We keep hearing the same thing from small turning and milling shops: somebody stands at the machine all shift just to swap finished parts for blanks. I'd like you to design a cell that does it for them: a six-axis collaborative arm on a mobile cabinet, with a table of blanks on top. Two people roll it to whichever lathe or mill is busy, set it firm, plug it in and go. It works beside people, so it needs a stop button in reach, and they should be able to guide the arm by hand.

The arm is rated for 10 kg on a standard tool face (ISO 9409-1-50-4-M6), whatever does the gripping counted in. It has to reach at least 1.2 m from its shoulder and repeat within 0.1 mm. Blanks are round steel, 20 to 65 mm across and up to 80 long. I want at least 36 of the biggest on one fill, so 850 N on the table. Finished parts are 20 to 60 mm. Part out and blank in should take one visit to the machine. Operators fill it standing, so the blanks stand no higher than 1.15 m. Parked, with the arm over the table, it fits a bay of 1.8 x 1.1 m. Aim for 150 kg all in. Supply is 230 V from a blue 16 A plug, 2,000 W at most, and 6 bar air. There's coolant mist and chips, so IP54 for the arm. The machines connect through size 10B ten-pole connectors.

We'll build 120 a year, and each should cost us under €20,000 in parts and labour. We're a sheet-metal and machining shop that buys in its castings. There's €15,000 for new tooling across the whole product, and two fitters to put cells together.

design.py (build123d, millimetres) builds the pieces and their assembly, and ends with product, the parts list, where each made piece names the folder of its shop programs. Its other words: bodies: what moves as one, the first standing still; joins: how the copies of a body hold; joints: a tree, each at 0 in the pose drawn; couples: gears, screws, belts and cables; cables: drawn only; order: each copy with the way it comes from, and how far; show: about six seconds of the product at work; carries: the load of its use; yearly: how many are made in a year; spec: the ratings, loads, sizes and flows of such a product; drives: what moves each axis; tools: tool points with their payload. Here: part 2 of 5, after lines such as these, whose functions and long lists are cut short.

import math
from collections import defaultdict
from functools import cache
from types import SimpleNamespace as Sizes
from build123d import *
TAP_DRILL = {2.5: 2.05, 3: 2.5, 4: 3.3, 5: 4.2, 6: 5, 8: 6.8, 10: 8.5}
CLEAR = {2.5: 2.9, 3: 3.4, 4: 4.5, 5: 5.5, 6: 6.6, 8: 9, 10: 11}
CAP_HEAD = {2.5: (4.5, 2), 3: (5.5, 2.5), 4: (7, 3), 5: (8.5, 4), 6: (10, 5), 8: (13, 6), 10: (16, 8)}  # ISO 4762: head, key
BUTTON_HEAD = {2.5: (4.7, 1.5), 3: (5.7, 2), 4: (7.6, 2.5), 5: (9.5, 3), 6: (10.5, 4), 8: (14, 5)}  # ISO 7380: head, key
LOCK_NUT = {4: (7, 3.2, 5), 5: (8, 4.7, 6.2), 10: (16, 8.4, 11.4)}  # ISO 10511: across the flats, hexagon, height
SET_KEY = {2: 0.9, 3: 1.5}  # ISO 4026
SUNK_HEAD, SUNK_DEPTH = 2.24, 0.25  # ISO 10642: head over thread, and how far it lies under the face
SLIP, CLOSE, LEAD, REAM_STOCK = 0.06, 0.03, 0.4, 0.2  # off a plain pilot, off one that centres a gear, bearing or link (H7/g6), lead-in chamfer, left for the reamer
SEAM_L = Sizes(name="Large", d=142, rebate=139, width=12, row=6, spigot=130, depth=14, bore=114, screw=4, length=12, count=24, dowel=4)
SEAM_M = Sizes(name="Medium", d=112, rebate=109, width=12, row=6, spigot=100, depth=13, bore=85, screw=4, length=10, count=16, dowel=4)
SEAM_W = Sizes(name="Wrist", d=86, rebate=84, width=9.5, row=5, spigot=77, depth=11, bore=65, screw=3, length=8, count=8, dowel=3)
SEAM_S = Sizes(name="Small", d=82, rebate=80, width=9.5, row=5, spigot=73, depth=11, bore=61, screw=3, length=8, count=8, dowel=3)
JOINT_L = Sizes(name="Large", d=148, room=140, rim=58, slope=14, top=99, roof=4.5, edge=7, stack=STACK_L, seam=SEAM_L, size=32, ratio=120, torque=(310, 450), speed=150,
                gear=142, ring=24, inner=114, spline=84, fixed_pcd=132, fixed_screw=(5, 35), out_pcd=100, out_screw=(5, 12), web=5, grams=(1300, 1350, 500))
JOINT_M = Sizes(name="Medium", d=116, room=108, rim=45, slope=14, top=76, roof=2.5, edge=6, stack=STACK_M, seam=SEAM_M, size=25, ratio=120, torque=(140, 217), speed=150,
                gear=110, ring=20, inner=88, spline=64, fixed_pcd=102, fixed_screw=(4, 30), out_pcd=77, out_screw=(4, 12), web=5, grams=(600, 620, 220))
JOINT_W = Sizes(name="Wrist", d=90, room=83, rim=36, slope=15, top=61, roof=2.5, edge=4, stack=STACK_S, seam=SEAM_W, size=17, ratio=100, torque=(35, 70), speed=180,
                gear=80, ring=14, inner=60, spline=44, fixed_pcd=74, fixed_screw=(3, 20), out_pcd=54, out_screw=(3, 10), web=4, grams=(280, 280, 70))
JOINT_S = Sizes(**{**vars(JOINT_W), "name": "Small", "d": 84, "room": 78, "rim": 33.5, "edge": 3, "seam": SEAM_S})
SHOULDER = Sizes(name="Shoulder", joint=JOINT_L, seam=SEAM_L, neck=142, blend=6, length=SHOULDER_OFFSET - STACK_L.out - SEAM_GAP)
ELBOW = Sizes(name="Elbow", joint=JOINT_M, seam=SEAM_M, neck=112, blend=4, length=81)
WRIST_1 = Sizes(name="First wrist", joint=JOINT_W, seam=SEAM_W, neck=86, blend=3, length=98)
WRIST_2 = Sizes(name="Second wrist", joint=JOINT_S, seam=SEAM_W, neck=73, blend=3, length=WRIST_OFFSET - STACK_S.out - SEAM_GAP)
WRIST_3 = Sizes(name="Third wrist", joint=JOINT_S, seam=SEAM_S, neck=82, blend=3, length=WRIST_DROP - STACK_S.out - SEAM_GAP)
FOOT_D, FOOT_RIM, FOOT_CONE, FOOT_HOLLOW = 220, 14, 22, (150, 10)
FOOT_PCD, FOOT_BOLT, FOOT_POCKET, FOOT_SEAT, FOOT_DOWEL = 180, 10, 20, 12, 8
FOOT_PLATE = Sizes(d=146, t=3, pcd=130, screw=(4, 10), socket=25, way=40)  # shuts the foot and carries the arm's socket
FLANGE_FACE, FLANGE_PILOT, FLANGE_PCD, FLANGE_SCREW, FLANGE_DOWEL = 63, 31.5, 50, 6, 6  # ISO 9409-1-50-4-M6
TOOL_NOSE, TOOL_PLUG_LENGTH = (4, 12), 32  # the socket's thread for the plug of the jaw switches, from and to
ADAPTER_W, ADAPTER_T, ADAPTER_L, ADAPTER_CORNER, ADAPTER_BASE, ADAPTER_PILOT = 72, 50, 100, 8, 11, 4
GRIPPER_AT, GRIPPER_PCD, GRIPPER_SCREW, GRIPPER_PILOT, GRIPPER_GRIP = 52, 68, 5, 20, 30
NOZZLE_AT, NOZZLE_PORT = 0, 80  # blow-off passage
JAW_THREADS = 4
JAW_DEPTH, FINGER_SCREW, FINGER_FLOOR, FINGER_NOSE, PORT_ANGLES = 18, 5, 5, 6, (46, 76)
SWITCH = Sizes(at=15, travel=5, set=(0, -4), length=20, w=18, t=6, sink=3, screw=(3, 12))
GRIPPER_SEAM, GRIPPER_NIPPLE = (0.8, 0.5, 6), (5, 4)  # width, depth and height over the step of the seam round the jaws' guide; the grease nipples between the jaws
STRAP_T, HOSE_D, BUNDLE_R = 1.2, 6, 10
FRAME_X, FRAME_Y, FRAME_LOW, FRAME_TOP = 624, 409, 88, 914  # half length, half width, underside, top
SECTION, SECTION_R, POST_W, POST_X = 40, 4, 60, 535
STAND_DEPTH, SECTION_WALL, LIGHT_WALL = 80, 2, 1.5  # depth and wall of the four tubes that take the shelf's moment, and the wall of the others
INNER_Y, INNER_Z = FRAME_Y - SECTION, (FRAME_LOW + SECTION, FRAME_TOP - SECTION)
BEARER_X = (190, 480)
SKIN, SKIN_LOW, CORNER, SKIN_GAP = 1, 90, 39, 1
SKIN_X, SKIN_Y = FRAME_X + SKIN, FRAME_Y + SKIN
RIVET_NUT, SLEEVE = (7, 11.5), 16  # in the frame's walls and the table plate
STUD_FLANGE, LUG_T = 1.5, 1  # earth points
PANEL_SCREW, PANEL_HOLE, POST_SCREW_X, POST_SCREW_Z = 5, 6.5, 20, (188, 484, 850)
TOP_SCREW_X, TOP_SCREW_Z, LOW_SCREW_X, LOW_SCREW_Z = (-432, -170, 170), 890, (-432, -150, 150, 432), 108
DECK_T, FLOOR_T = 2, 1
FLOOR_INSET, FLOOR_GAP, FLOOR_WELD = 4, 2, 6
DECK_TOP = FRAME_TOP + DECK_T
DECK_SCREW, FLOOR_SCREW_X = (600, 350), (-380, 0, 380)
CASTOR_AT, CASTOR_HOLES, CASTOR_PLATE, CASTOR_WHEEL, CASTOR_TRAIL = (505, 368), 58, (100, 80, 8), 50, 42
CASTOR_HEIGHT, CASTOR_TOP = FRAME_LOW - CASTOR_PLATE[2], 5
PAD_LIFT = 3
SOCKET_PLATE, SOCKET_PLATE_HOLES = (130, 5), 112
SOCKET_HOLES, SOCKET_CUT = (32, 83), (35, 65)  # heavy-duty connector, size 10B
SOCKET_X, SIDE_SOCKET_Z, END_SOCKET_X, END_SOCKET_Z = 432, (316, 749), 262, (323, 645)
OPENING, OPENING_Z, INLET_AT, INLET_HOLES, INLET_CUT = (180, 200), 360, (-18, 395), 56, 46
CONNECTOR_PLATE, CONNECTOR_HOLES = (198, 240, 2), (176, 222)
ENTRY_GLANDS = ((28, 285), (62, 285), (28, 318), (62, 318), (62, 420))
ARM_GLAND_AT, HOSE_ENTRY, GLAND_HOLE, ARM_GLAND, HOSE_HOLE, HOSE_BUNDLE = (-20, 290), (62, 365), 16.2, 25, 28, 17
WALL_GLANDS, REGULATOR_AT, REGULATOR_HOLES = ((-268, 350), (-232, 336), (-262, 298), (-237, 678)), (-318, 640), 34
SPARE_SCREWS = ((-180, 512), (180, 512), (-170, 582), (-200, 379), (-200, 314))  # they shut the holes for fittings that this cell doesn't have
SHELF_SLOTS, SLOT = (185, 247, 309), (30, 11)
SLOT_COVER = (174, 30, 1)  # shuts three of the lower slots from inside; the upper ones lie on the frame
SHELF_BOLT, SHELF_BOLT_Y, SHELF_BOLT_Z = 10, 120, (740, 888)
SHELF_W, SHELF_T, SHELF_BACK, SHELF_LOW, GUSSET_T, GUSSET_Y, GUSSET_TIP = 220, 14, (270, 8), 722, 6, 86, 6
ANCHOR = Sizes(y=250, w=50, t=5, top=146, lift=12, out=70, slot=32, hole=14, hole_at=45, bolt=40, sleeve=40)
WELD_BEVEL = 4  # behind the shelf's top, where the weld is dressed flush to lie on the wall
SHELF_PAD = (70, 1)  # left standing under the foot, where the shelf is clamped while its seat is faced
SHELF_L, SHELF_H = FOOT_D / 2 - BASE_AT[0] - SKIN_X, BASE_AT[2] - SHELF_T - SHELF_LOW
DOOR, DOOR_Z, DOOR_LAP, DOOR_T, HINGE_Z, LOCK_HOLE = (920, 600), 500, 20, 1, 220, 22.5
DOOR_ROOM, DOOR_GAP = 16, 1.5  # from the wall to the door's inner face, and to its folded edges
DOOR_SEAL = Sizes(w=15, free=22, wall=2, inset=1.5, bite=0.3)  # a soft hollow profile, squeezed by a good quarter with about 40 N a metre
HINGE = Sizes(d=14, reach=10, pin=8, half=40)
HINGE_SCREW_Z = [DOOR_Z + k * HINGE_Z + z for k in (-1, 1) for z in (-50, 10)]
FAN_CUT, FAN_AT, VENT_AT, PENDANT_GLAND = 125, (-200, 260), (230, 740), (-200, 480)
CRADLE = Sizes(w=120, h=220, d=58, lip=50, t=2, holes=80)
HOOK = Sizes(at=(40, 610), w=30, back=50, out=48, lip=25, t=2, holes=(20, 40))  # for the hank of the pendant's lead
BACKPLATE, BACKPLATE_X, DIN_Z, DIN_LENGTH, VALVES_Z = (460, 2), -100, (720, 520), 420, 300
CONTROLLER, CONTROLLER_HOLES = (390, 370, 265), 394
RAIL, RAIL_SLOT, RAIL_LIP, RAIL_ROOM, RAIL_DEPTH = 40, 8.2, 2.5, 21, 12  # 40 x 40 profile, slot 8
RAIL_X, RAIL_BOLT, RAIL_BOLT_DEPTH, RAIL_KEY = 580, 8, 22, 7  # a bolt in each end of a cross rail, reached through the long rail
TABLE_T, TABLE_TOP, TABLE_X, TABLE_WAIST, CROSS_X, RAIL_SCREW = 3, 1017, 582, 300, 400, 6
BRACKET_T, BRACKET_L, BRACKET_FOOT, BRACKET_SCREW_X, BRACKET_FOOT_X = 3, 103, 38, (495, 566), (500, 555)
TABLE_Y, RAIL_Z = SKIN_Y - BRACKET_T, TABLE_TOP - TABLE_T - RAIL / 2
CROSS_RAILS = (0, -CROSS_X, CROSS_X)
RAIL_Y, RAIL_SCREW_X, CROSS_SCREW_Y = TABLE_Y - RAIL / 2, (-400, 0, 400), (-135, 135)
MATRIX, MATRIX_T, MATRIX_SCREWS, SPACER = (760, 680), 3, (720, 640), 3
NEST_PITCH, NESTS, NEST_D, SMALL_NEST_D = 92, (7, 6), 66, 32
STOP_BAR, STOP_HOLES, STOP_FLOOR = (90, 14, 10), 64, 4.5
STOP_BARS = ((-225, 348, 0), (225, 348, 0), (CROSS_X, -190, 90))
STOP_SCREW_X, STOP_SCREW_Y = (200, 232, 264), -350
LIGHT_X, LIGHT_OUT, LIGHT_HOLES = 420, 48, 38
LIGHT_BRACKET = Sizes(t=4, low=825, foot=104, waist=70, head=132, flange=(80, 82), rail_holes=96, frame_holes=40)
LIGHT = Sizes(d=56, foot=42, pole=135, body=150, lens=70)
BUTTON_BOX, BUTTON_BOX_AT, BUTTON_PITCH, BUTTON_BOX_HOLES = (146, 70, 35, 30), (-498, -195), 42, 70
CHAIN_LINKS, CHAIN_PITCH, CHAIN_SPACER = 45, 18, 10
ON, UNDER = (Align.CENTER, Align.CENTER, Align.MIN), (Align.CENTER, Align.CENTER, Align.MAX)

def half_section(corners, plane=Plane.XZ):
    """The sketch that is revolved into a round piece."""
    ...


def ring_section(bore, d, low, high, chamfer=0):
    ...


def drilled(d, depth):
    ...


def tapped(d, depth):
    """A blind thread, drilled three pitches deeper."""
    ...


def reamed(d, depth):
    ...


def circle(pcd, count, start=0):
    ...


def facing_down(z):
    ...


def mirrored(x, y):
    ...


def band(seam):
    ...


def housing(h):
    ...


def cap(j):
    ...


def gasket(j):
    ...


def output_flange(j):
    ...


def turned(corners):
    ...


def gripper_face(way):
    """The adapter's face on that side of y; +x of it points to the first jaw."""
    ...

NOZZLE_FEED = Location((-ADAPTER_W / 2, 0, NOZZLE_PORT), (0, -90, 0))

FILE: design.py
def make_adapter():
    with BuildPart() as part:
        with BuildSketch(Plane.XZ) as outline:
            Rectangle(ADAPTER_W, ADAPTER_L, align=(Align.CENTER, Align.MIN))
            chamfer(outline.vertices().group_by(Axis.Y)[-1], ADAPTER_CORNER)
        extrude(amount=ADAPTER_T / 2, both=True)
        add(turned([(0, -ADAPTER_PILOT), (FLANGE_PILOT - SLIP, -ADAPTER_PILOT, LEAD), (FLANGE_PILOT - SLIP, 0), (0, 0)]))
        with Locations((0, 0, ADAPTER_L)), circle(FLANGE_PCD, 4, 45):
            drilled(CLEAR[FLANGE_SCREW], ADAPTER_L)
            drilled(11, ADAPTER_L - ADAPTER_BASE)
        with Locations(facing_down(0)), Locations((FLANGE_PCD / 2, 0)):
            reamed(FLANGE_DOWEL, 7)
        with Locations(gripper_face(1)):  # centres both grippers
            drilled(GRIPPER_PILOT, ADAPTER_T)
        for way in (-1, 1):
            with Locations(gripper_face(way)), circle(GRIPPER_PCD, 3, 90 * way):
                tapped(GRIPPER_SCREW, 12)
        with Locations((NOZZLE_AT, 0, ADAPTER_L)):
            drilled(5, 8)
            drilled(TAP_DRILL[5], ADAPTER_L - NOZZLE_PORT + 3)
        with Locations(NOZZLE_FEED):
            drilled(5, 8)
            drilled(TAP_DRILL[5], ADAPTER_W / 2)
    return part.part


def finger(g):
    length = g.jaw_out - g.jaw_in
    with BuildPart() as part:
        with BuildSketch(Plane.XZ):
            Polygon((0, 0), (length, 0), (length, g.heel), (g.tip, g.heel), (g.tip, g.finger), (0, g.finger), align=None)
        extrude(amount=g.jaw / 2, both=True)
        chamfer(part.edges().filter_by(Axis.Z).group_by(Axis.X)[0], FINGER_NOSE)
        with Locations([(x, 0, g.finger) for x in g.holes]):
            drilled(CLEAR[FINGER_SCREW], g.finger)
            drilled(9, g.finger - FINGER_FLOOR)
    return part.part


def jaw_section(g, play):
    """The T-slot that guides a base jaw."""
    w, low = g.jaw / 2 + play, g.height - JAW_DEPTH - play
    side = [(w + 2, low), (w + 2, low + 6 + 2 * play), (w, low + 6 + 2 * play), (w, g.height + 1)]
    with BuildSketch(Plane.YZ) as sketch:
        Polygon(*side, *[(-y, z) for y, z in side[::-1]], align=None)
    return sketch.sketch


def gripper_ports(g, way):
    return [Rot(0, 0, way * angle) * Location((g.base / 2, 0, 17), (0, 90, 0)) * Rot(0, 0, -way * 55) for angle in PORT_ANGLES]


def switch_seats(g):
    """Where their screws go in; -x of each runs toward the jaws."""
    return [Rot(0, 0, turn) * Location((g.base / 2 - SWITCH.sink, 0, SWITCH.at), (0, 90, 0)) for turn in (0, 180)]


def switch_places(g):
    return [seat * Pos(-shift, 0) for seat, shift in zip(switch_seats(g), SWITCH.set)]


def gripper_body(g, way):
    with BuildPart() as part:
        revolve(half_section([(0, -3), (GRIPPER_PILOT - SLIP, -3, LEAD), (GRIPPER_PILOT - SLIP, 0), (g.base, 0, 1), (g.base, g.step), (g.d, g.step, 1), (g.d, g.height, 1.5),
                              (0, g.height)]), Axis.Z)
        for k in range(3):
            extrude(Rot(0, 0, 120 * k) * jaw_section(g, 0.04), g.d, dir=Rot(0, 0, 120 * k).x_axis.direction, mode=Mode.SUBTRACT)
        with Locations((0, 0, g.height)), circle(GRIPPER_PCD, 3, 90 * way):
            drilled(CLEAR[GRIPPER_SCREW], g.height)
            drilled(9, g.height - GRIPPER_GRIP)
        with Locations(gripper_ports(g, way)):
            drilled(5, 5.5)
        with Locations(switch_seats(g)):
            Box(SWITCH.length + 2 * SWITCH.travel, SWITCH.w, 2 * SWITCH.t, align=ON, mode=Mode.SUBTRACT)
            drilled(SWITCH.screw[0], 8)
        width, depth, over = GRIPPER_SEAM
        revolve(half_section(ring_section(g.d - 2 * depth, g.d + 2, g.step + over - width, g.step + over)), Axis.Z, mode=Mode.SUBTRACT)
        with Locations([Rot(0, 0, 60 + 120 * k) * Location((g.d / 2 - 1, 0, g.height - 8), (0, 90, 0)) for k in range(3)]):
            Cylinder(GRIPPER_NIPPLE[0] / 2, GRIPPER_NIPPLE[1] + 1, align=ON)
    return part.part


def jaw_threads(g):
    return [(g.jaw_in + g.holes[0] + k * (g.holes[1] - g.holes[0]), 0) for k in range(JAW_THREADS)]


def base_jaw(g):
    with BuildPart() as part:
        extrude(Pos(g.jaw_in) * jaw_section(g, 0), g.jaw_out - g.jaw_in, dir=(1, 0, 0))
        with BuildSketch() as outline:
            with Locations((g.jaw_in, 0)):
                Rectangle(g.d, g.jaw + 4.2, align=(Align.MIN, Align.CENTER))
            chamfer(outline.vertices().group_by(Axis.X)[0], FINGER_NOSE + 2)
        extrude(amount=g.height + 1, mode=Mode.INTERSECT)
        with Locations((0, 0, g.height + 1)), Locations(jaw_threads(g)):
            drilled(FINGER_SCREW, 10)
    return part.part


def make_jaw_switch():
    with BuildPart() as part:
        with BuildSketch():
            Rectangle(SWITCH.length - 0.2, SWITCH.w - 0.2)
            SlotCenterToCenter(2 * SWITCH.travel, CLEAR[SWITCH.screw[0]], mode=Mode.SUBTRACT)
        extrude(amount=SWITCH.t)
    return part.part


def make_air_elbow():
    with BuildPart() as part:
        Cylinder(2.5, 4, align=UNDER)
        Cylinder(4.5, 15, align=ON)
        with Locations(Location((0, 0, 9), (0, 90, 0))):
            Cylinder(5.5, 17, align=ON)
            with Locations((0, 0, 17)):
                drilled(HOSE_D + 0.2, 12)
        with Locations((0, 0, -4)):
            Cylinder(1.2, 13, align=ON, mode=Mode.SUBTRACT)
        with Locations(Location((0, 0, 9), (0, 90, 0))):
            Cylinder(1, 6, align=ON, mode=Mode.SUBTRACT)
    return part.part


def make_nozzle():
    return turned([(2, -5), (5, -5), (5, 0), (9, 0), (9, 4), (3.5, 9), (2, 9)])


def make_tool_socket():
    return turned([(4.5, -9), (8, -9), (8, 0), (12, 0), (12, 3), (8, 3), (8, TOOL_NOSE[1]), (4.5, TOOL_NOSE[1])])


def make_tool_plug():
    nose, end = TOOL_NOSE[1] - TOOL_NOSE[0], TOOL_PLUG_LENGTH
    return turned([(8, 0), (12, 0, 0.5), (12, 10, 0.5), (10.5, 10), (10.5, end - 8), (12, end - 8), (12, end, 1.5), (6, end), (6, nose), (8, nose)])


def strap(d, width):
    """Hook-and-loop tape round a link and the hoses on its +x side."""
    def hull(grow):
        big, small, apart = d / 2 + grow, BUNDLE_R + grow, d / 2 + BUNDLE_R
        c = (big - small) / apart
        s = math.sqrt(1 - c * c)
        with BuildSketch() as sketch:
            with BuildLine():
                back = ThreePointArc((big * c, big * s), (-big, 0), (big * c, -big * s))
                nose = ThreePointArc((apart + small * c, -small * s), (apart + small, 0), (apart + small * c, small * s))
                Line(back @ 1, nose @ 0)
                Line(nose @ 1, back @ 0)
            make_face()
        return sketch.sketch

    with BuildPart() as part:
        extrude(hull(STRAP_T), width / 2, both=True)
        extrude(hull(0), width / 2, both=True, mode=Mode.SUBTRACT)
    return part.part


# ================================================================ frame
def box_section(w, h, wall, centre):
    with BuildSketch(Plane.YZ) as sketch, Locations(centre):
        RectangleRounded(w, h, SECTION_R)
        RectangleRounded(w - 2 * wall, h - 2 * wall, SECTION_R - wall, mode=Mode.SUBTRACT)
    return sketch.sketch


def wall_seats(side, spots):
    """Places on one wall of a tube that lies along x; spots are (along, across)."""
    turn = {"top": 0, "outer": 90, "under": 180, "inner": -90}[side]
    return [Rot(turn, 0, 0) * Pos(x, y, SECTION / 2) for x, y in spots]


TOP_RAIL_Z, LOW_RAIL_Z = FRAME_TOP - SECTION / 2, FRAME_LOW + SECTION / 2
POST_LENGTH, POST_MIDDLE = INNER_Z[1] - INNER_Z[0], sum(INNER_Z) / 2
BACKPLATE_SCREW_X = [BACKPLATE_X + way * (BACKPLATE[0] / 2 - 20) for way in (-1, 1)]
LIGHT_SCREW_X = [LIGHT_X + way * LIGHT_BRACKET.frame_holes / 2 for way in (-1, 1)]
DECK_SIDE_X = [0] + [way * x for way in (-1, 1) for x in BRACKET_FOOT_X]
EARTH_Y = (-290, -245)
DECK_NUTS = wall_seats("top", [(way * DECK_SCREW[1], FRAME_X - SECTION / 2 - DECK_SCREW[0]) for way in (-1, 1)])
BACKPLATE_NUTS = wall_seats("inner", [(x, 0) for x in BACKPLATE_SCREW_X])
HINGE_NUTS = wall_seats("top", [(z - POST_MIDDLE, -POST_SCREW_X) for z in HINGE_SCREW_Z])
RIVET_NUTS = {
    "Top rail": wall_seats("outer", [(x, TOP_SCREW_Z - TOP_RAIL_Z) for x in (*TOP_SCREW_X, *LIGHT_SCREW_X)]) + wall_seats("top", [(x, 0) for x in DECK_SIDE_X]) + BACKPLATE_NUTS,
    "Low rail": wall_seats("outer", [(x, LOW_SCREW_Z - LOW_RAIL_Z) for x in LOW_SCREW_X]) + wall_seats("under", [(x, 0) for x in FLOOR_SCREW_X]) + BACKPLATE_NUTS,
    "Top cross rail": DECK_NUTS,
    "Far top rail": DECK_NUTS + wall_seats("outer", [(way * CRADLE.holes / 2, TOP_SCREW_Z - TOP_RAIL_Z) for way in (-1, 1)]),
    "Low cross rail": wall_seats("under", [(0, 0)]),
    "Far low rail": wall_seats("under", [(0, 0)]),
    "Bearer": wall_seats("top", [(way * CONTROLLER_HOLES / 2, 0) for way in (-1, 1)]),
    "Post": wall_seats("top", [(z - POST_MIDDLE, way * POST_SCREW_X) for z in POST_SCREW_Z for way in (-1, 1)])}


def frame_tube(width, wall, half_length, nuts=(), bolts=(), height=SECTION, centre=(0, 0)):
    """A bolt of the shelf or an anchor passes the near wall, and a sleeve that bears on it passes the far one."""
    with BuildPart() as part:
        extrude(box_section(width, height, wall, centre), half_length, both=True)
        for seats, d in ((nuts, RIVET_NUT[0]), (bolts, CLEAR[SHELF_BOLT]), ([at * facing_down(-max(width, height)) for at in bolts], SLEEVE + 0.5)):
            if seats:
                with Locations(seats):
                    drilled(d, wall + 1)
    return part.part


def long_rail(nuts):
    with BuildPart() as part:
        add(frame_tube(SECTION, LIGHT_WALL, FRAME_X, nuts))
        with BuildSketch():  # mitred to lie inside the cut corners
            Polygon((-FRAME_X, SECTION / 2), (SECTION - FRAME_X, -SECTION / 2), (FRAME_X - SECTION, -SECTION / 2), (FRAME_X, SECTION / 2), align=None)
        extrude(amount=SECTION, both=True, mode=Mode.INTERSECT)
    return part.part


STAND_SHIFT = (STAND_DEPTH - SECTION) / 2  # the deep tubes lie flush with the frame's outside
ANCHOR_BOLTS = [(way * ANCHOR.y, LOW_RAIL_Z) for way in (-1, 1)]


def make_top_cross_rail():
    return frame_tube(STAND_DEPTH, SECTION_WALL, INNER_Y, RIVET_NUTS["Top cross rail"],
                      wall_seats("outer", [(way * SHELF_BOLT_Y, SHELF_BOLT_Z[1] - TOP_RAIL_Z) for way in (-1, 1)]), centre=(STAND_SHIFT, 0))


def make_low_cross_rail():
    return frame_tube(STAND_DEPTH, SECTION_WALL, INNER_Y, RIVET_NUTS["Low cross rail"], centre=(STAND_SHIFT, 0))


def make_far_top_rail():
    return frame_tube(SECTION, LIGHT_WALL, INNER_Y, RIVET_NUTS["Far top rail"])


def make_far_low_rail():
    return frame_tube(SECTION, SECTION_WALL, INNER_Y, RIVET_NUTS["Far low rail"], wall_seats("outer", [(y, 0) for y, _ in ANCHOR_BOLTS]))


def make_anchor_angle():
    """Its origin is its heel, on the wall."""
    a = ANCHOR
    with BuildPart() as part:
        extrude(sheet_section([(a.top - a.lift, 0), (0, 0), (0, a.out)][::-1], a.t, a.t, Plane.YZ), a.w / 2, both=True)
        with BuildSketch(), Locations((0, LOW_RAIL_Z - a.lift + (a.slot - CLEAR[SHELF_BOLT]) / 2 - 2)):
            SlotOverall(a.slot, CLEAR[SHELF_BOLT], rotation=90)
        extrude(amount=a.t, mode=Mode.SUBTRACT)
        with Locations(Location((0, a.t, a.hole_at), (-90, 0, 0))):
            drilled(a.hole, a.t)
    return part.part


def make_bearer():
    return frame_tube(SECTION, LIGHT_WALL, INNER_Y, RIVET_NUTS["Bearer"])


def make_post():
    """All four are drilled alike; only the one at the door's hinges gets nuts in the last four holes."""
    return frame_tube(POST_W, LIGHT_WALL, POST_LENGTH / 2, RIVET_NUTS["Post"] + HINGE_NUTS)


def make_upright():
    return frame_tube(SECTION, SECTION_WALL, POST_LENGTH / 2, bolts=wall_seats("top", [(SHELF_BOLT_Z[0] - POST_MIDDLE, 0)]), height=STAND_DEPTH, centre=(0, -STAND_SHIFT))


def holes(d, spots):
    with Locations(list(spots)):
        Circle(d / 2, mode=Mode.SUBTRACT)


def around(centre, x, y):
    return [(centre[0] + a, centre[1] + b) for a, b in mirrored(x / 2, y / 2)]


def make_castor_plate():
    with BuildPart() as part:
        with BuildSketch():
            RectangleRounded(CASTOR_PLATE[0], CASTOR_PLATE[1], 4)
            holes(6, around((0, 0), CASTOR_HOLES, CASTOR_HOLES))
        extrude(amount=CASTOR_PLATE[2])
    return part.part


FLOOR_SCREWS = [(x, way * (FRAME_Y - SECTION / 2)) for x in FLOOR_SCREW_X for way in (-1, 1)] + [(way * (FRAME_X - SECTION / 2), 0) for way in (-1, 1)]


def make_floor_pan():
    with BuildPart() as part:
        with BuildSketch() as outline:
            Rectangle(2 * (FRAME_X - FLOOR_INSET), 2 * (FRAME_Y - FLOOR_INSET))
            chamfer(outline.vertices(), CORNER - FLOOR_INSET)
            with Locations(mirrored(*CASTOR_AT)):  # the sealant fills the gap round the castor plates
                RectangleRounded(CASTOR_PLATE[0] + 2 * FLOOR_GAP, CASTOR_PLATE[1] + 2 * FLOOR_GAP, 2, mode=Mode.SUBTRACT)
            with Locations(mirrored(CASTOR_AT[0], FRAME_Y)):  # and their welds lie under the rails
                RectangleRounded(CASTOR_PLATE[0] + 2 * FLOOR_WELD, 2 * (SECTION - SECTION_R), 2, mode=Mode.SUBTRACT)
            holes(PANEL_HOLE, FLOOR_SCREWS)
        extrude(amount=FLOOR_T)
    return part.part


# ================================================================ skin
def sheet_section(path, t, radius, plane):
    """The section of a bent sheet, which lies to the left of the path."""
    points = [Vector(p) for p in path]
    ways = [(b - a).normalized() for a, b in zip(points, points[1:])]
    near, far = [], []
    for k, p in enumerate(points):
        a, b = ways[max(k - 1, 0)], ways[min(k, len(ways) - 1)]
        q, turn = p + Vector(-a.Y - b.Y, a.X + b.X) * (t / (1 + a.dot(b))), a.cross(b).Z
        near.append((2 * p.X, p.Y, *([-radius - t * (turn > 0)] if abs(turn) > 1e-6 else [])))
        far.append((2 * q.X, q.Y, *([-radius - t * (turn < 0)] if abs(turn) > 1e-6 else [])))
    return half_section(near + far[::-1], plane)


SKIN_H, SKIN_MIDDLE, SKIN_BEND = FRAME_TOP - SKIN_LOW, (FRAME_TOP + SKIN_LOW) / 2, 1.5
SIDE_SCREWS = ([(x, TOP_SCREW_Z) for x in TOP_SCREW_X] + [(x, LOW_SCREW_Z) for x in LOW_SCREW_X]
               + [(way * (POST_X - POST_SCREW_X), z) for way in (-1, 1) for z in POST_SCREW_Z[1:]])
REAR_SCREWS = (SIDE_SCREWS + [(LIGHT_SCREW_X[1], TOP_SCREW_Z)] + [(way * (POST_X - POST_SCREW_X), POST_SCREW_Z[0]) for way in (-1, 1)]
               + [(POST_SCREW_X - POST_X, z) for z in HINGE_SCREW_Z])
SIDE_SOCKETS, SIDE_BLANKS = ([(way * SOCKET_X, z) for z in SIDE_SOCKET_Z] for way in (-1, 1))
END_SOCKETS = [(END_SOCKET_X, z) for z in END_SOCKET_Z]
SHELF_BOLTS = [(way * SHELF_BOLT_Y, z) for way in (-1, 1) for z in SHELF_BOLT_Z]
CRADLE_SCREWS = [(way * CRADLE.holes / 2, TOP_SCREW_Z) for way in (-1, 1)]
HOOK_SCREWS = [(HOOK.at[0], HOOK.at[1] + y) for y in HOOK.holes]
REGULATOR_SCREWS = [(REGULATOR_AT[0] + way * REGULATOR_HOLES / 2, REGULATOR_AT[1]) for way in (-1, 1)]


def socket_windows(spots):
    with Locations(spots):
        RectangleRounded(*SOCKET_CUT, 2, mode=Mode.SUBTRACT)
    holes(CLEAR[4], [p for c in spots for p in around(c, *SOCKET_HOLES) + around(c, SOCKET_PLATE_HOLES, SOCKET_PLATE_HOLES)])


def make_front_panel():
    with BuildPart() as part:
        with BuildSketch():
            with Locations((0, SKIN_MIDDLE)):
                Rectangle(2 * POST_X - SKIN_GAP, SKIN_H)
            holes(PANEL_HOLE, SIDE_SCREWS + [(x, TOP_SCREW_Z) for x in LIGHT_SCREW_X])
            socket_windows(SIDE_SOCKETS)
            holes(CLEAR[4], [p for c in SIDE_BLANKS for p in around(c, SOCKET_PLATE_HOLES, SOCKET_PLATE_HOLES)])
            holes(GLAND_HOLE, [SIDE_BLANKS[1]])
        extrude(amount=SKIN)
    return part.part


def make_rear_panel():
    with BuildPart() as part:
        with BuildSketch():
            with Locations((0, SKIN_MIDDLE)):
                Rectangle(2 * POST_X - SKIN_GAP, SKIN_H)
            with Locations((0, DOOR_Z)):
                RectangleRounded(*DOOR, 2, mode=Mode.SUBTRACT)
            holes(PANEL_HOLE, REAR_SCREWS)
        extrude(amount=SKIN)
    return part.part


LOCKS = [(DOOR[0] / 2 - 26, k * HINGE_Z) for k in (-1, 1)]


def make_door():
    """A pan that laps the opening all round; its four edges are folded toward the wall, outside the seal, and its open corners drain."""
    t, fold = DOOR_T, DOOR_ROOM - DOOR_GAP
    x, y = (size / 2 + DOOR_LAP - t for size in DOOR)
    with BuildPart() as part:
        for half, length, plane in ((y, x, Plane.YZ), (x, y, Plane.XZ)):
            extrude(sheet_section([(-half, -fold), (-half, 0), (half, 0), (half, -fold)], t, t, plane), length - t, both=True)
        with Locations([(*spot, t) for spot in LOCKS]):
            drilled(LOCK_HOLE, t)
    return part.part


def make_door_seal():
    """It is stuck in the door, and drawn as it is pressed on the wall"""
    s, height = DOOR_SEAL, DOOR_ROOM + DOOR_SEAL.bite
    with BuildPart() as part:
        for skin, mode in ((0, Mode.ADD), (s.wall, Mode.SUBTRACT)):
            with BuildSketch(Plane.XY.offset(-skin)):
                for grow, side in ((s.w - skin, Mode.ADD), (skin, Mode.SUBTRACT)):
                    RectangleRounded(DOOR[0] + 2 * (s.inset + grow), DOOR[1] + 2 * (s.inset + grow), 3 + grow, mode=side)
            extrude(amount=2 * skin - height, mode=mode)
    return part.part


WRAP_SCREWS = [Location((way * SKIN_Y, z, POST_X + POST_SCREW_X - FRAME_X), (0, way * 90, 0)) for way in (-1, 1) for z in POST_SCREW_Z]


def end_panel(openings):
    """An end wall that wraps round both cut corners, to the middle of the posts."""
    side = [(SKIN_Y, POST_X + SKIN_GAP / 2 - FRAME_X), (SKIN_Y, SKIN - CORNER), (SKIN_Y - CORNER, SKIN)]
    with BuildPart() as part:
        extrude(sheet_section(side + [(-x, z) for x, z in side[::-1]], SKIN, SKIN_BEND, Plane.XZ.offset(-SKIN_LOW)), SKIN_H, dir=(0, 1, 0))
        with Locations(WRAP_SCREWS):
            drilled(PANEL_HOLE, SKIN)
        extrude(openings, SKIN, mode=Mode.SUBTRACT)
    return part.part


def end_field():
    with Locations((0, SKIN_MIDDLE)):
        Rectangle(2 * SKIN_Y, SKIN_H)


def cut_from_field(field):
    with BuildSketch() as sketch:
        end_field()
        add(field, mode=Mode.SUBTRACT)
    return sketch.sketch


def make_arm_end_panel():
    with BuildSketch() as field:
        end_field()
        socket_windows(END_SOCKETS)
        with Locations((0, OPENING_Z)):
            RectangleRounded(*OPENING, 3, mode=Mode.SUBTRACT)
        with Locations([(way * x, z) for way in (-1, 1) for x in SHELF_SLOTS for z in SHELF_BOLT_Z]):
            SlotOverall(*SLOT, mode=Mode.SUBTRACT)
        holes(CLEAR[SHELF_BOLT], SHELF_BOLTS)
        holes(CLEAR[4], around((0, OPENING_Z), *CONNECTOR_HOLES) + REGULATOR_SCREWS + list(SPARE_SCREWS))
        holes(GLAND_HOLE, WALL_GLANDS)
    return end_panel(cut_from_field(field.sketch))


def make_far_end_panel():
    with BuildSketch() as field:
        end_field()
        with Locations(FAN_AT, VENT_AT):
            RectangleRounded(FAN_CUT, FAN_CUT, 1, mode=Mode.SUBTRACT)
        holes(PANEL_HOLE, CRADLE_SCREWS)
        holes(CLEAR[4], HOOK_SCREWS)
        holes(CLEAR[SHELF_BOLT], ANCHOR_BOLTS)
        holes(GLAND_HOLE, [PENDANT_GLAND])
    return end_panel(cut_from_field(field.sketch))


def make_slot_cover():
    with BuildPart() as part:
        with BuildSketch():
            RectangleRounded(*SLOT_COVER[:2], 3)
        extrude(amount=SLOT_COVER[2])
    return part.part


def make_socket_plate():  # behind the wall
    with BuildPart() as part:
        with BuildSketch():
            RectangleRounded(SOCKET_PLATE[0], SOCKET_PLATE[0], 4)
            RectangleRounded(*SOCKET_CUT, 2, mode=Mode.SUBTRACT)
            holes(4, around((0, 0), *SOCKET_HOLES) + around((0, 0), SOCKET_PLATE_HOLES, SOCKET_PLATE_HOLES))
        extrude(amount=SOCKET_PLATE[1])
    return part.part


def make_connector_plate():
    with BuildPart() as part:
        with BuildSketch():
            with Locations((0, OPENING_Z)):
                RectangleRounded(*CONNECTOR_PLATE[:2], 4)
            holes(CLEAR[4], around((0, OPENING_Z), *CONNECTOR_HOLES) + around(INLET_AT, INLET_HOLES, INLET_HOLES))
            for d, spots in ((INLET_CUT, [INLET_AT]), (GLAND_HOLE, ENTRY_GLANDS), (ARM_GLAND + 0.2, [ARM_GLAND_AT]), (HOSE_HOLE, [HOSE_ENTRY])):
                holes(d, spots)
        extrude(amount=CONNECTOR_PLATE[2])
    return part.part


BUTTON_BOX_SCREWS = [(BUTTON_BOX_AT[0] + way * BUTTON_BOX_HOLES / 2, BUTTON_BOX_AT[1]) for way in (-1, 1)]
DECK_SIDE_SCREWS = [(x, way * (FRAME_Y - SECTION / 2)) for x in DECK_SIDE_X for way in (-1, 1)]


def make_deck():
    with BuildPart() as part:
        with BuildSketch() as outline:
            Rectangle(2 * SKIN_X, 2 * SKIN_Y)
            chamfer(outline.vertices(), CORNER)
            fillet(outline.vertices(), 3)
            holes(PANEL_HOLE, mirrored(*DECK_SCREW) + DECK_SIDE_SCREWS)
            holes(CLEAR[4], BUTTON_BOX_SCREWS)
        extrude(amount=DECK_T)
    return part.part


BACKPLATE_SCREWS = [(BACKPLATE_X - x, z) for x in BACKPLATE_SCREW_X for z in (LOW_RAIL_Z, TOP_RAIL_Z)]
DIN_SCREWS = [(way * (DIN_LENGTH / 2 - 15), z) for way in (-1, 1) for z in DIN_Z]
VALVE_SCREWS = [(way * 55, VALVES_Z) for way in (-1, 1)]


def make_backplate():
    with BuildPart() as part:
        with BuildSketch():
            with Locations((0, POST_MIDDLE)):
                RectangleRounded(BACKPLATE[0], TOP_RAIL_Z - LOW_RAIL_Z + 24, 4)
            holes(PANEL_HOLE, BACKPLATE_SCREWS)
            holes(CLEAR[4], DIN_SCREWS + VALVE_SCREWS)
        extrude(amount=BACKPLATE[1])
    return part.part


def make_pendant_cradle():
    c = CRADLE
    with BuildPart() as part:
        extrude(sheet_section([(12, 0), (12 - c.h, 0), (12 - c.h, c.d), (12 - c.h + c.lip, c.d)][::-1], c.t, c.t, Plane.YZ), c.w / 2, both=True)
        with Locations([(way * c.holes / 2, 0, c.t) for way in (-1, 1)]):
            drilled(CLEAR[PANEL_SCREW], c.t)
    return part.part


def make_lead_hook():
    h = HOOK
    with BuildPart() as part:
        extrude(sheet_section([(h.lip, h.out), (0, h.out), (0, 0), (h.back, 0)], h.t, h.t, Plane.YZ), h.w / 2, both=True)
        with Locations([(0, y, h.t) for y in h.holes]):
            drilled(CLEAR[4], h.t)
    return part.part

# ================================================================ the arm's shelf
def make_shelf_top():
    """Its origin lies on the first axis, in the seat."""
    with BuildPart() as part:
        with BuildSketch(Plane.XY.offset(-SHELF_T)):
            with Locations(((SHELF_L - FOOT_D) / 2, 0)):
                RectangleRounded(SHELF_L, SHELF_W, 3)
        extrude(amount=SHELF_T)
        Cylinder(SHELF_PAD[0] / 2, SHELF_PAD[1], align=ON)
        Hole(FOOT_PLATE.way / 2)  # for the arm cable's plug
        with circle(FOOT_PCD, 4, 45):
            drilled(FOOT_BOLT, SHELF_T)
        with circle(FOOT_PCD, 2, 90):
            drilled(FOOT_DOWEL, SHELF_T)
    return part.part


def make_shelf_back():
    with BuildPart() as part:
        with BuildSketch():
            with Locations((0, SHELF_H / 2)):
                RectangleRounded(SHELF_BACK[0], SHELF_H, 3)
                RectangleRounded(2 * GUSSET_Y - 44, SHELF_H - 60, 15, mode=Mode.SUBTRACT)
            holes(CLEAR[SHELF_BOLT], [(x, z - SHELF_LOW) for x, z in SHELF_BOLTS])
        extrude(amount=SHELF_BACK[1])
        with BuildSketch(Plane.YZ):
            Polygon((SHELF_H - WELD_BEVEL, 0), (SHELF_H, 0), (SHELF_H, WELD_BEVEL), align=None)
        extrude(amount=SHELF_BACK[0] / 2, both=True, mode=Mode.SUBTRACT)
    return part.part


def make_gusset():
    length = SHELF_L - SHELF_BACK[1] - 3
    with BuildPart() as part:
        with BuildSketch():
            Polygon((0, 0), (0, 3 - SHELF_H), (8, 3 - SHELF_H), (length, -GUSSET_TIP), (length, 0), align=None)
        extrude(amount=GUSSET_T)
    return part.part


# ================================================================ the table
def rail_outline():
    """The slotted profile as corners (y, z, radius), and the hollows in its corners."""
    r, lip, side = RAIL / 2, RAIL / 2 - RAIL_LIP, []
    half = [(RAIL_SLOT / 2, r, 0.5), (RAIL_SLOT / 2, lip, 0.5), (RAIL_ROOM / 2, lip, 0.5), (RAIL_ROOM / 2, 12.2, 0.5), (6.3, r - RAIL_DEPTH, 0.5)]
    side = [(r, r, 3), *half, *[(-y, z, f) for y, z, f in half[::-1]]]
    hollow = [(12.6, 12.6, 0.5), (18, 12.6, 0.5), (18, 18, 1.2), (12.6, 18, 0.5)]

    def turn(points, k):
        c, s = round(math.cos(k * math.pi / 2)), round(math.sin(k * math.pi / 2))
        return [(c * y - s * z, s * y + c * z, f) for y, z, f in points]

    return [p for k in range(4) for p in turn(side, k)], [turn(hollow, k) for k in range(4)]


RAIL_BORE = 6.8


def rail(length):
    outline, hollows = rail_outline()
    with BuildPart() as part:
        for corners, mode in [(outline, Mode.ADD)] + [(hollow, Mode.SUBTRACT) for hollow in hollows]:
            extrude(half_section([(2 * y, z, -f) for y, z, f in corners], Plane.YZ), length / 2, both=True, mode=mode)
        Cylinder(RAIL_BORE / 2, length, rotation=(0, 90, 0), mode=Mode.SUBTRACT)
    return part.part


def make_long_rail():
    with BuildPart() as part:
        add(rail(2 * RAIL_X))
        with Locations([Location((x, 0, 0), (90, 0, 0)) for x in CROSS_RAILS]):
            Cylinder(RAIL_KEY / 2, RAIL, mode=Mode.SUBTRACT)
    return part.part


CROSS_ENDS = [Location((way * (RAIL_Y - RAIL / 2), 0, 0), (0, way * 90, 0)) for way in (-1, 1)]


def make_cross_rail():
    with BuildPart() as part:
        add(rail(2 * RAIL_Y - RAIL))
        with Locations(CROSS_ENDS):
            drilled(RAIL_BOLT, RAIL_BOLT_DEPTH)
    return part.part


BRACKET_END = TABLE_X + 1 + BRACKET_T


def rail_bracket(hand):
    """Its origin is the outer corner on the deck; hand 1 has the side plate toward -x."""
    t, height, clear = BRACKET_T, TABLE_TOP - DECK_TOP, 2 * BRACKET_T + 1
    with BuildPart() as part:
        extrude(sheet_section([(-BRACKET_L, 0), (0, 0), (0, RAIL + t)], t, t, Plane.XY.offset(clear)), height - clear, dir=(0, 0, 1))
        extrude(sheet_section([(0, clear), (0, 0), (BRACKET_FOOT, 0)], t, t, Plane.YZ.offset(-BRACKET_L)), BRACKET_L - clear, dir=(1, 0, 0))
        with Locations([Location((x - BRACKET_END, 0, RAIL_Z - DECK_TOP), (90, 0, 0)) for x in BRACKET_SCREW_X]):
            drilled(CLEAR[RAIL_SCREW], t)
        with Locations([(x - BRACKET_END, SKIN + SECTION / 2, t) for x in BRACKET_FOOT_X]):
            drilled(PANEL_HOLE, t)
        if hand < 0:
            mirror(about=Plane.YZ, mode=Mode.REPLACE)
    return part.part


TABLE_SCREWS = [(x, way * RAIL_Y) for way in (-1, 1) for x in RAIL_SCREW_X]
CROSS_SCREWS = [(way * CROSS_X, y) for way in (-1, 1) for y in CROSS_SCREW_Y]
STOP_BAR_SCREWS = [(Location((x, y, 0), turn) * Pos(way * STOP_HOLES / 2, 0)).position for x, y, turn in STOP_BARS for way in (-1, 1)]
TABLE_NUTS = STOP_BAR_SCREWS + around((0, 0), *MATRIX_SCREWS) + [(x, STOP_SCREW_Y) for x in STOP_SCREW_X]


def make_table_plate():
    arm = [(CROSS_X + RAIL / 2, TABLE_WAIST), (TABLE_X, TABLE_Y - RAIL + 4), (TABLE_X, TABLE_Y)]
    side = [(x, -y) for x, y in arm[::-1]] + arm
    with BuildPart() as part:
        with BuildSketch() as outline:
            Polygon(*side, *[(-x, -y) for x, y in side], align=None)
            fillet(outline.vertices(), 3)
            holes(CLEAR[RAIL_SCREW], TABLE_SCREWS + CROSS_SCREWS)
            holes(RIVET_NUT[0], TABLE_NUTS)
        extrude(amount=TABLE_T)
    return part.part


def make_matrix():
    with BuildPart() as part:
        with BuildSketch():
            RectangleRounded(*MATRIX, 8)
            with GridLocations(NEST_PITCH, NEST_PITCH, *NESTS):
                Circle(NEST_D / 2, mode=Mode.SUBTRACT)
            with GridLocations(NEST_PITCH, NEST_PITCH, NESTS[0] + 1, NESTS[1] + 1):
                Circle(SMALL_NEST_D / 2, mode=Mode.SUBTRACT)
            holes(CLEAR[PANEL_SCREW], around((0, 0), *MATRIX_SCREWS))
        extrude(amount=MATRIX_T)
    return part.part


def make_stop_bar():
    with BuildPart() as part:
        Box(*STOP_BAR, align=ON)
        with Locations([(way * STOP_HOLES / 2, 0, STOP_BAR[2]) for way in (-1, 1)]):
            drilled(CLEAR[PANEL_SCREW], STOP_BAR[2])
            drilled(9, STOP_BAR[2] - STOP_FLOOR)
    return part.part


LIGHT_SEAT = Location((0, 0, LIGHT_OUT), (-90, 0, 0))


def make_light_bracket():
    """Its origin is the middle of its top edge, on the wall."""
    b, t, low = LIGHT_BRACKET, LIGHT_BRACKET.t, LIGHT_BRACKET.low - TABLE_TOP
    side = [(b.foot / 2, low), (b.foot / 2, low + 18), (b.waist / 2, low + 42), (b.waist / 2, -58), (b.head / 2, -42), (b.head / 2, -2 * t - 2)]
    with BuildPart() as part:
        with BuildSketch() as outline:
            Polygon(*side, *[(-x, y) for x, y in side[::-1]], align=None)
            fillet(outline.vertices(), 5)
            holes(CLEAR[RAIL_SCREW], [(way * b.rail_holes / 2, RAIL_Z - TABLE_TOP) for way in (-1, 1)])
            holes(CLEAR[PANEL_SCREW], [(x - LIGHT_X, TOP_SCREW_Z - TABLE_TOP) for x in LIGHT_SCREW_X])
        extrude(amount=t)
        extrude(sheet_section([(-2 * t - 2, 0), (0, 0), (0, b.flange[1])], t, t, Plane.YZ), b.flange[0] / 2, both=True)
        with Locations(LIGHT_SEAT):
            drilled(14, t)
            with circle(LIGHT_HOLES, 3, 90):
                drilled(CLEAR[4], t)
    return part.part


# ================================================================ bought parts of the cabinet
def make_castor_top():
    with BuildPart() as part:
        with BuildSketch(Plane.XY.offset(CASTOR_HEIGHT)):
            RectangleRounded(73, 73, 7)
            holes(CLEAR[6], around((0, 0), CASTOR_HOLES, CASTOR_HOLES))
        extrude(amount=-CASTOR_TOP)
        revolve(half_section([(0, 76), (36, 76), (36, 72), (42, 72), (42, 68), (0, 68)]), Axis.Z)
    return part.part


def make_castor_body():
    r = CASTOR_WHEEL / 2
    with BuildPart() as part:
        revolve(half_section([(0, 13), (60, 13, -3), (60, 74.9, -4), (36.1, 74.9), (36.1, 72.05), (42.1, 72.05), (42.1, 67.95), (0, 67.95)]), Axis.Z)
        with BuildSketch(Plane.XZ):
            Polygon((-18, 16), (-CASTOR_TRAIL, 16), (-CASTOR_TRAIL - 11, r + 4), (-CASTOR_TRAIL, 60), (-18, 66), align=None)
            with Locations((-CASTOR_TRAIL, r)):
                Circle(12)
        extrude(amount=21, both=True)
        with Locations(Location((-CASTOR_TRAIL, 0, r), (90, 0, 0))):
            Cylinder(r + 1.5, 26.2, mode=Mode.SUBTRACT)
            Cylinder(4, 44)
        with BuildSketch(Plane.XZ), Locations((4, 44)):  # the window for the thumb wheel
            RectangleRounded(40, 36, 6)
        extrude(amount=31, both=True, mode=Mode.SUBTRACT)
        with Locations((4, 0, 13)):
            Cylinder(6, 45, align=ON, mode=Mode.SUBTRACT)
    return part.part


def make_castor_wheel():
    return turned(ring_section(8.1, CASTOR_WHEEL, -13, 13)[:1] + [(CASTOR_WHEEL, -13, -4), (CASTOR_WHEEL, 13, -4), (8.1, 13)])


def make_castor_pad():
    return turned([(0, PAD_LIFT), (36, PAD_LIFT, 1), (36, 10, 2), (12, 12.5), (12, 58), (0, 58)])


def make_castor_thumb_wheel():
    return turned(ring_section(12.1, 34, 26, 42, 1))


def make_socket_housing():
    with BuildPart() as part:
        with BuildSketch():
            RectangleRounded(43, 93, 5)
            holes(CLEAR[4], around((0, 0), *SOCKET_HOLES))
        extrude(amount=4)
        with BuildSketch():
            RectangleRounded(43, 72, 6)
        extrude(amount=27)
        with BuildSketch():
            RectangleRounded(34, 58, 2)
        extrude(amount=27, mode=Mode.SUBTRACT)
        with BuildSketch(Plane.XY.offset(20)):
            RectangleRounded(37, 66, 4)
        extrude(amount=7, mode=Mode.SUBTRACT)
    return part.part


def make_socket_insert():
    with BuildPart() as part:
        with BuildSketch(Plane.XY.offset(-12)):
            RectangleRounded(34, 58, 2)
        extrude(amount=32)
        with BuildSketch(Plane.XY.offset(20)):
            RectangleRounded(25, 54, 3)
            with GridLocations(11, 9, 2, 5):
                Circle(2, mode=Mode.SUBTRACT)
        extrude(amount=12)
    return part.part


def make_socket_lever():
    with BuildPart() as part:
        with BuildSketch(Plane.XY.offset(7)):
            with Locations((-15, 0)):
                RectangleRounded(42, 74.4, 3)
            with Locations((0, 0)):
                Rectangle(52, 72, mode=Mode.SUBTRACT)
        extrude(amount=16)
        with Locations(Location((-34, 0, 17), (90, 0, 0))):  # its grip
            Cylinder(8, 62)
        with Locations([Location((0, way * 37.2, 15), (-way * 90, 0, 0)) for way in (-1, 1)]):  # the heads of its pivots
            Cylinder(4, 1.5, align=ON)
    return part.part


INLET_MOUTH = Location((0, -23, 49), (42, 0, 0))


def make_inlet_housing():  # IEC 60309, 2P+E, 16 A
    with BuildPart() as part:
        with BuildSketch():
            RectangleRounded(70, 70, 6)
            holes(CLEAR[4], around((0, 0), INLET_HOLES, INLET_HOLES))
        extrude(amount=4)
        with BuildSketch(Plane.YZ):
            Polygon((-24, 4), (30, 4), (30, 30), (-2, 72), (-46, 32), align=None)
        extrude(amount=23, both=True)
        Cylinder(INLET_CUT / 2 - 1, 14, align=UNDER)
        with Locations(INLET_MOUTH):
            Cylinder(22, 20, align=ON, mode=Mode.SUBTRACT)
    return part.part


def make_inlet_collar():
    with BuildPart() as part:
        revolve(half_section([(0, 0), (44, 0), (44, 22), (47, 22), (47, 38, 2), (0, 38)]), Axis.Z)
        with Locations((0, 25, 30)):
            Box(24, 10, 16)
    return part.part


def gland(d):
    k = d / 16
    with BuildPart() as part:
        revolve(half_section([(0, -8), (d, -8), (d, 0), (15.2 * k, 0), (15.2 * k, 5.5), (21.2 * k, 5.5), (21.2 * k, 20), (15.2 * k, 25), (0, 25)]), Axis.Z)
        with BuildSketch():
            RegularPolygon(9.5 * k, 6, major_radius=False)
        extrude(amount=3.5)
        Hole(5 * k)
    return part.part


def hex_nut(d, across, height):
    with BuildPart() as part:
        with BuildSketch():
            RegularPolygon(across / 2, 6, major_radius=False)
            Circle(d / 2, mode=Mode.SUBTRACT)
        extrude(amount=height)
    return part.part


def lock_nut(d):
    across, hexagon, height = LOCK_NUT[d]
    with BuildPart() as part:
        add(hex_nut(d, across, hexagon))
        revolve(half_section([(d, hexagon), (0.94 * across, hexagon), (0.8 * across, height), (d, height)]), Axis.Z)
    return part.part


def weld_stud():
    """Its flange is masked in coating, and carries the lug's whole ring."""
    return turned([(0, 0), (13, 0), (13, STUD_FLANGE), (5, STUD_FLANGE), (5, 10, 0.5), (0, 10)])


def make_hose_grommet():
    t = CONNECTOR_PLATE[2]
    return turned([(HOSE_BUNDLE, -t - 2), (HOSE_HOLE + 4, -t - 2, 1), (HOSE_HOLE + 4, -t), (HOSE_HOLE, -t), (HOSE_HOLE, 0), (HOSE_HOLE + 6, 0), (HOSE_HOLE + 6, 3, 1), (HOSE_BUNDLE, 3)])


def make_regulator():
    with BuildPart() as part:
        Box(48, 44, 48, align=ON)
        with Locations(Location((0, 0, 26), (-90, 0, 0))):
            add(turned([(0, -120), (14, -120), (14, -108), (36, -100, -6), (36, -22), (30, -22), (30, 36), (34, 36), (34, 66, 3), (0, 66)]))
        with Locations((0, 0, 48)):
            Cylinder(19, 14, align=ON)
        with Locations([Location((way * REGULATOR_HOLES / 2, 0, 0), (180, 0, 0)) for way in (-1, 1)]):
            drilled(4, 10)
        with Locations(Location((0, 0, 26), (0, 90, 0))):
            Cylinder(5.2, 48, mode=Mode.SUBTRACT)
    return part.part


def filter_unit(depth):
    """A louvred filter that clips into the wall, with a fan behind it if it is deep."""
    with BuildPart() as part:
        Box(150, 150, 8, align=ON)
        with Locations((0, 0, 8)), GridLocations(0, 13, 1, 10):
            Box(126, 7, 8, mode=Mode.SUBTRACT)
        Box(FAN_CUT - 1, FAN_CUT - 1, depth, align=UNDER)
        with Locations((0, 0, -SKIN)):
            Box(FAN_CUT + 1, 20, 2, align=UNDER)
        with Locations((0, 0, 4)):
            drilled(114, depth + 4)
    return part.part


HINGE_AT = (-DOOR[0] / 2 - DOOR_LAP - HINGE.reach, SKIN + HINGE.reach)


def hinge_leaf(moving):
    """Half of a weld-on hinge, whose pin lies along y: the lower one stands on the wall, the upper one on the door's edge."""
    h = HINGE
    with BuildPart() as part:
        with BuildSketch(Plane.XZ):
            Circle(h.d / 2)
            Polygon((0, -h.d / 2 + 1), (h.reach, -2), (h.reach, 2), (0, h.d / 2 - 1), align=None, rotation=0 if moving else -90)
        extrude(amount=-h.half if moving else h.half)
        with Locations(Rot(-90, 0, 0)):
            Cylinder(h.pin / 2 + 0.05 * moving, h.half - 10 + moving, align=ON, mode=Mode.SUBTRACT if moving else Mode.ADD)
    return part.part


LOCK_DEPTH = SKIN + DOOR_ROOM + DOOR_T


def make_lock_body():
    return turned([(16.1, -LOCK_DEPTH + 3), (16.1, -LOCK_DEPTH + 0.1), (22, -LOCK_DEPTH + 0.1), (22, 0), (28, 0), (28, 5, 1.5), (12.1, 5), (12.1, -LOCK_DEPTH + 3)])


def make_lock_knob():
    with BuildPart() as part:
        revolve(half_section([(0, -LOCK_DEPTH), (16, -LOCK_DEPTH), (16, -LOCK_DEPTH + 2.95), (12, -LOCK_DEPTH + 2.95), (12, 5.05), (18, 5.05), (18, 8), (0, 8)]), Axis.Z)
        with Locations((0, 0, 8)):
            Box(30, 6, 12, align=ON)
        with Locations((0, 0, -LOCK_DEPTH)):
            Box(8, 8, 2.8, align=UNDER)
        with Locations(facing_down(-LOCK_DEPTH - 2.8)):
            drilled(5, 12)
    return part.part


def make_lock_cam():
    with BuildPart() as part:
        with BuildSketch(Plane.XY.offset(-LOCK_DEPTH)):
            with Locations((14.5, 0)):
                RectangleRounded(47, 16, 4)
            Rectangle(8.1, 8.1, mode=Mode.SUBTRACT)
        extrude(amount=-3)
    return part.part


PENDANT_T = 48


def make_pendant():
    with BuildPart() as part:
        with BuildSketch():
            RectangleRounded(250, 190, 18)
        extrude(amount=PENDANT_T)
        with Locations((0, 10, PENDANT_T)):
            Box(200, 130, 3, mode=Mode.SUBTRACT)
        with Locations(Location((95, 95, 26), (-90, 0, 0))):  # its stop button
            Cylinder(15, 20, align=ON)
        with Locations(Location((50, 95, 26), (-90, 0, 0))):  # the enabling switch of three positions, for guiding the arm by hand
            Cylinder(9, 6, align=ON)
    return part.part


def make_controller():
    with BuildPart() as part:
        Box(*CONTROLLER, align=ON)
        fillet(part.edges().filter_by(Axis.Z), 8)
        with BuildSketch():
            with GridLocations(BEARER_X[1] - BEARER_X[0], 0, 2, 1):
                Rectangle(40, CONTROLLER_HOLES + 24)
            holes(CLEAR[PANEL_SCREW], around((0, 0), BEARER_X[1] - BEARER_X[0], CONTROLLER_HOLES))
        extrude(amount=3)
    return part.part


def make_din_rail():  # EN 60715, 35 x 7.5
    with BuildPart() as part:
        with BuildSketch(Plane.YZ):
            side = [(13.5, 0), (13.5, 6.5), (17.5, 6.5), (17.5, 7.5), (12.5, 7.5), (12.5, 1)]
            Polygon(*side, *[(-y, z) for y, z in side[::-1]], align=None)
        extrude(amount=DIN_LENGTH / 2, both=True)
        with Locations([(x, 0, 1) for x, z in DIN_SCREWS if z == DIN_Z[0]]):
            drilled(CLEAR[4], 1)
    return part.part


def din_device(width, height, depth):
    with BuildPart() as part:
        with BuildSketch(Plane.YZ):
            side = [(17.5, 7.5), (17.5, 6.5), (16.9, 6.5), (16.9, 3), (height / 2, 3), (height / 2, depth - 18), (22.5, depth - 18), (22.5, depth)]
            Polygon(*side, *[(-y, z) for y, z in side[::-1]], align=None)
        extrude(amount=width / 2, both=True)
    return part.part


def make_valve_island():
    with BuildPart() as part:
        Box(124, 70, 22, align=ON)
        with Locations((0, 0, 22)), GridLocations(20, 0, 4, 1):
            Box(18, 96, 32, align=ON)
        with Locations([(x, 0, 22) for x, _ in VALVE_SCREWS]):
            drilled(CLEAR[4], 22)
    return part.part


def make_earth_lug():
    with BuildPart() as part:
        with BuildSketch():
            Circle(5.5)
            with Locations((10, 0)):
                Rectangle(16, 5)
            Circle(2.7, mode=Mode.SUBTRACT)
        extrude(amount=LUG_T)
    return part.part


def make_button_box():
    length, width, low, _ = BUTTON_BOX
    with BuildPart() as part:
        with BuildSketch():
            RectangleRounded(length, width, 4)
        extrude(amount=low)
        with Locations((0, 0, low)):
            Box(length - 6, width - 6, low - 11, align=UNDER, mode=Mode.SUBTRACT)
        with Locations(Location((-length / 2, 0, 20), (0, -90, 0))):
            Cylinder(10, 22, align=ON)
            Cylinder(4, 60, mode=Mode.SUBTRACT)
        with Locations([Location((way * BUTTON_BOX_HOLES / 2, 0, 0), (180, 0, 0)) for way in (-1, 1)]):
            drilled(4, 9)
    return part.part


def make_button_box_lid():
    length, width, _, high = BUTTON_BOX
    with BuildPart() as part:
        with BuildSketch():
            RectangleRounded(length, width, 4)
        extrude(amount=high)
        fillet(part.edges().group_by(Axis.Z)[-1], 1.5)
        Box(length - 6, width - 6, high - 3, align=ON, mode=Mode.SUBTRACT)
        with GridLocations(BUTTON_PITCH, 0, 3, 1):
            Hole(11)
        with Locations([(way * length / 2, 0, high / 2) for way in (-1, 1)]):  # the recesses for labels
            Box(1.6, 22, 16, mode=Mode.SUBTRACT)
    return part.part


def button(top):
    """A 22 mm control with its contact block."""
    return turned([(0, -38), (28, -38), (28, -3), (22, -3), (22, 0), (29, 0), *top])


def make_light_foot():
    with BuildPart() as part:
        revolve(half_section([(10, -5, 0.5), (13.6, -5), (13.6, 0), (50, 0), (50, 8, 1), (26, 8, -3), (26, LIGHT.foot, 1), (18, LIGHT.foot), (18, 12), (10, 12)]), Axis.Z)
        with circle(LIGHT_HOLES, 3, 90), Locations(facing_down(0)):
            drilled(4, 7)
    return part.part


def make_light_body():
    with BuildPart() as part:
        revolve(half_section([(18, -8), (26, -8), (30, 0), (LIGHT.d, 0, -4), (LIGHT.d, LIGHT.body), (0, LIGHT.body), (0, 6), (18, 6)]), Axis.Z)
        for turn in (-24, 24):  # the buzzer's slots
            with Locations([Rot(0, 0, turn) * Pos(LIGHT.d / 2, 0, 20 + 5 * k) for k in range(4)]):
                Box(8, 18, 2.2, mode=Mode.SUBTRACT)
    return part.part


def make_lens():
    d, h = LIGHT.d, LIGHT.lens
    return turned([(0, 0), (d, 0, 0.5), (d, h / 2 - 0.6), (d - 1, h / 2), (d, h / 2 + 0.6), (d, h, 0.5), (0, h)])


def make_chain():
    with BuildSketch() as link:
        SlotOverall(CHAIN_PITCH + 4.4, 9.4, rotation=90)
        SlotOverall(CHAIN_PITCH + 0.4, 5.4, rotation=90, mode=Mode.SUBTRACT)
    with BuildPart() as part:
        one = extrude(link.sketch, 1, both=True, mode=Mode.PRIVATE)
        with Locations([Location((0, 2.5 - CHAIN_PITCH / 2 - k * (CHAIN_PITCH + 0.6), 0), (0, 90 * (k % 2), 0)) for k in range(CHAIN_LINKS)]):
            add(one)
    return part.part


def make_slot_nut():
    side = [(3.9, -0.5), (3.9, -RAIL_LIP), (8, -RAIL_LIP), (8, -7), (5, -10)]
    with BuildPart() as part:
        with BuildSketch(Plane.YZ):
            Polygon(*side, *[(-y, z) for y, z in side[::-1]], align=None)
        extrude(amount=10, both=True)
        Hole(RAIL_SCREW / 2)
    return part.part


# ================================================================ standard parts
def screw(head, key, top, d, length):
    tip = min(0.12 * d, 0.6)
    with BuildPart() as part:
        revolve(half_section([(0, -length), (d, -length, tip), *head, (0, top)]), Axis.Z)
        with BuildSketch(Plane.XY.offset(top)):
            RegularPolygon(key / 2, 6, major_radius=False)
        extrude(amount=-0.55 * (top or 0.7 * d), mode=Mode.SUBTRACT)
    return part.part


def cap_screw(d, length):
    head, key = CAP_HEAD[d]
    return screw([(d, 0), (head, 0), (head, d, 0.08 * d)], key, d, d, length)


def button_screw(d, length):
    (head, key), top = BUTTON_HEAD[d], 0.55 * d
    return screw([(d, 0), (head, 0), (head, 0.08 * d), (0.9 * head, 0.24 * d), (0.68 * head, 0.44 * d), (0.8 * d, top)], key, top, d, length)


def sunk_screw(d, length):
    return screw([(d, -(SUNK_HEAD - 1) * d / 2), (SUNK_HEAD * d, 0)], BUTTON_HEAD[d][1], 0, d, length)


def set_screw(d, length):
    with BuildPart() as part:
        revolve(half_section([(0, -length), (d, -length, 0.15 * d), (d, 0, 0.1 * d), (0, 0)]), Axis.Z)
        with BuildSketch():
            RegularPolygon(SET_KEY[d] / 2, 6, major_radius=False)
        extrude(amount=-0.4 * length, mode=Mode.SUBTRACT)
    return part.part


def dowel(d, length):
    return turned([(0, 0), (d, 0, 0.1 * d), (d, length, 0.1 * d), (0, length)])


# ================================================================ the made pieces that come in several sizes
def make_shoulder_housing():
    return housing(SHOULDER)


def make_elbow_housing():
    return housing(ELBOW)


def make_first_wrist_housing():
    return housing(WRIST_1)


def make_second_wrist_housing():
    return housing(WRIST_2)


def make_third_wrist_housing():
    return housing(WRIST_3)


def make_large_cap():
    return cap(JOINT_L)


def make_large_gasket():
    return gasket(JOINT_L)


def make_large_output_flange():
    return output_flange(JOINT_L)


def make_large_band():
    return band(SEAM_L)


def make_medium_cap():
    return cap(JOINT_M)


def make_medium_gasket():
    return gasket(JOINT_M)


def make_medium_output_flange():
    return output_flange(JOINT_M)


def make_medium_band():
    return band(SEAM_M)


def make_wrist_cap():
    return cap(JOINT_W)


def make_wrist_gasket():
    return gasket(JOINT_W)


def make_wrist_output_flange():
    return output_flange(JOINT_W)


def make_wrist_band():
    return band(SEAM_W)


def make_small_cap():
    return cap(JOINT_S)


def make_small_gasket():
    return gasket(JOINT_S)


def make_small_output_flange():
    return output_flange(JOINT_S)


def make_small_band():
    return band(SEAM_S)
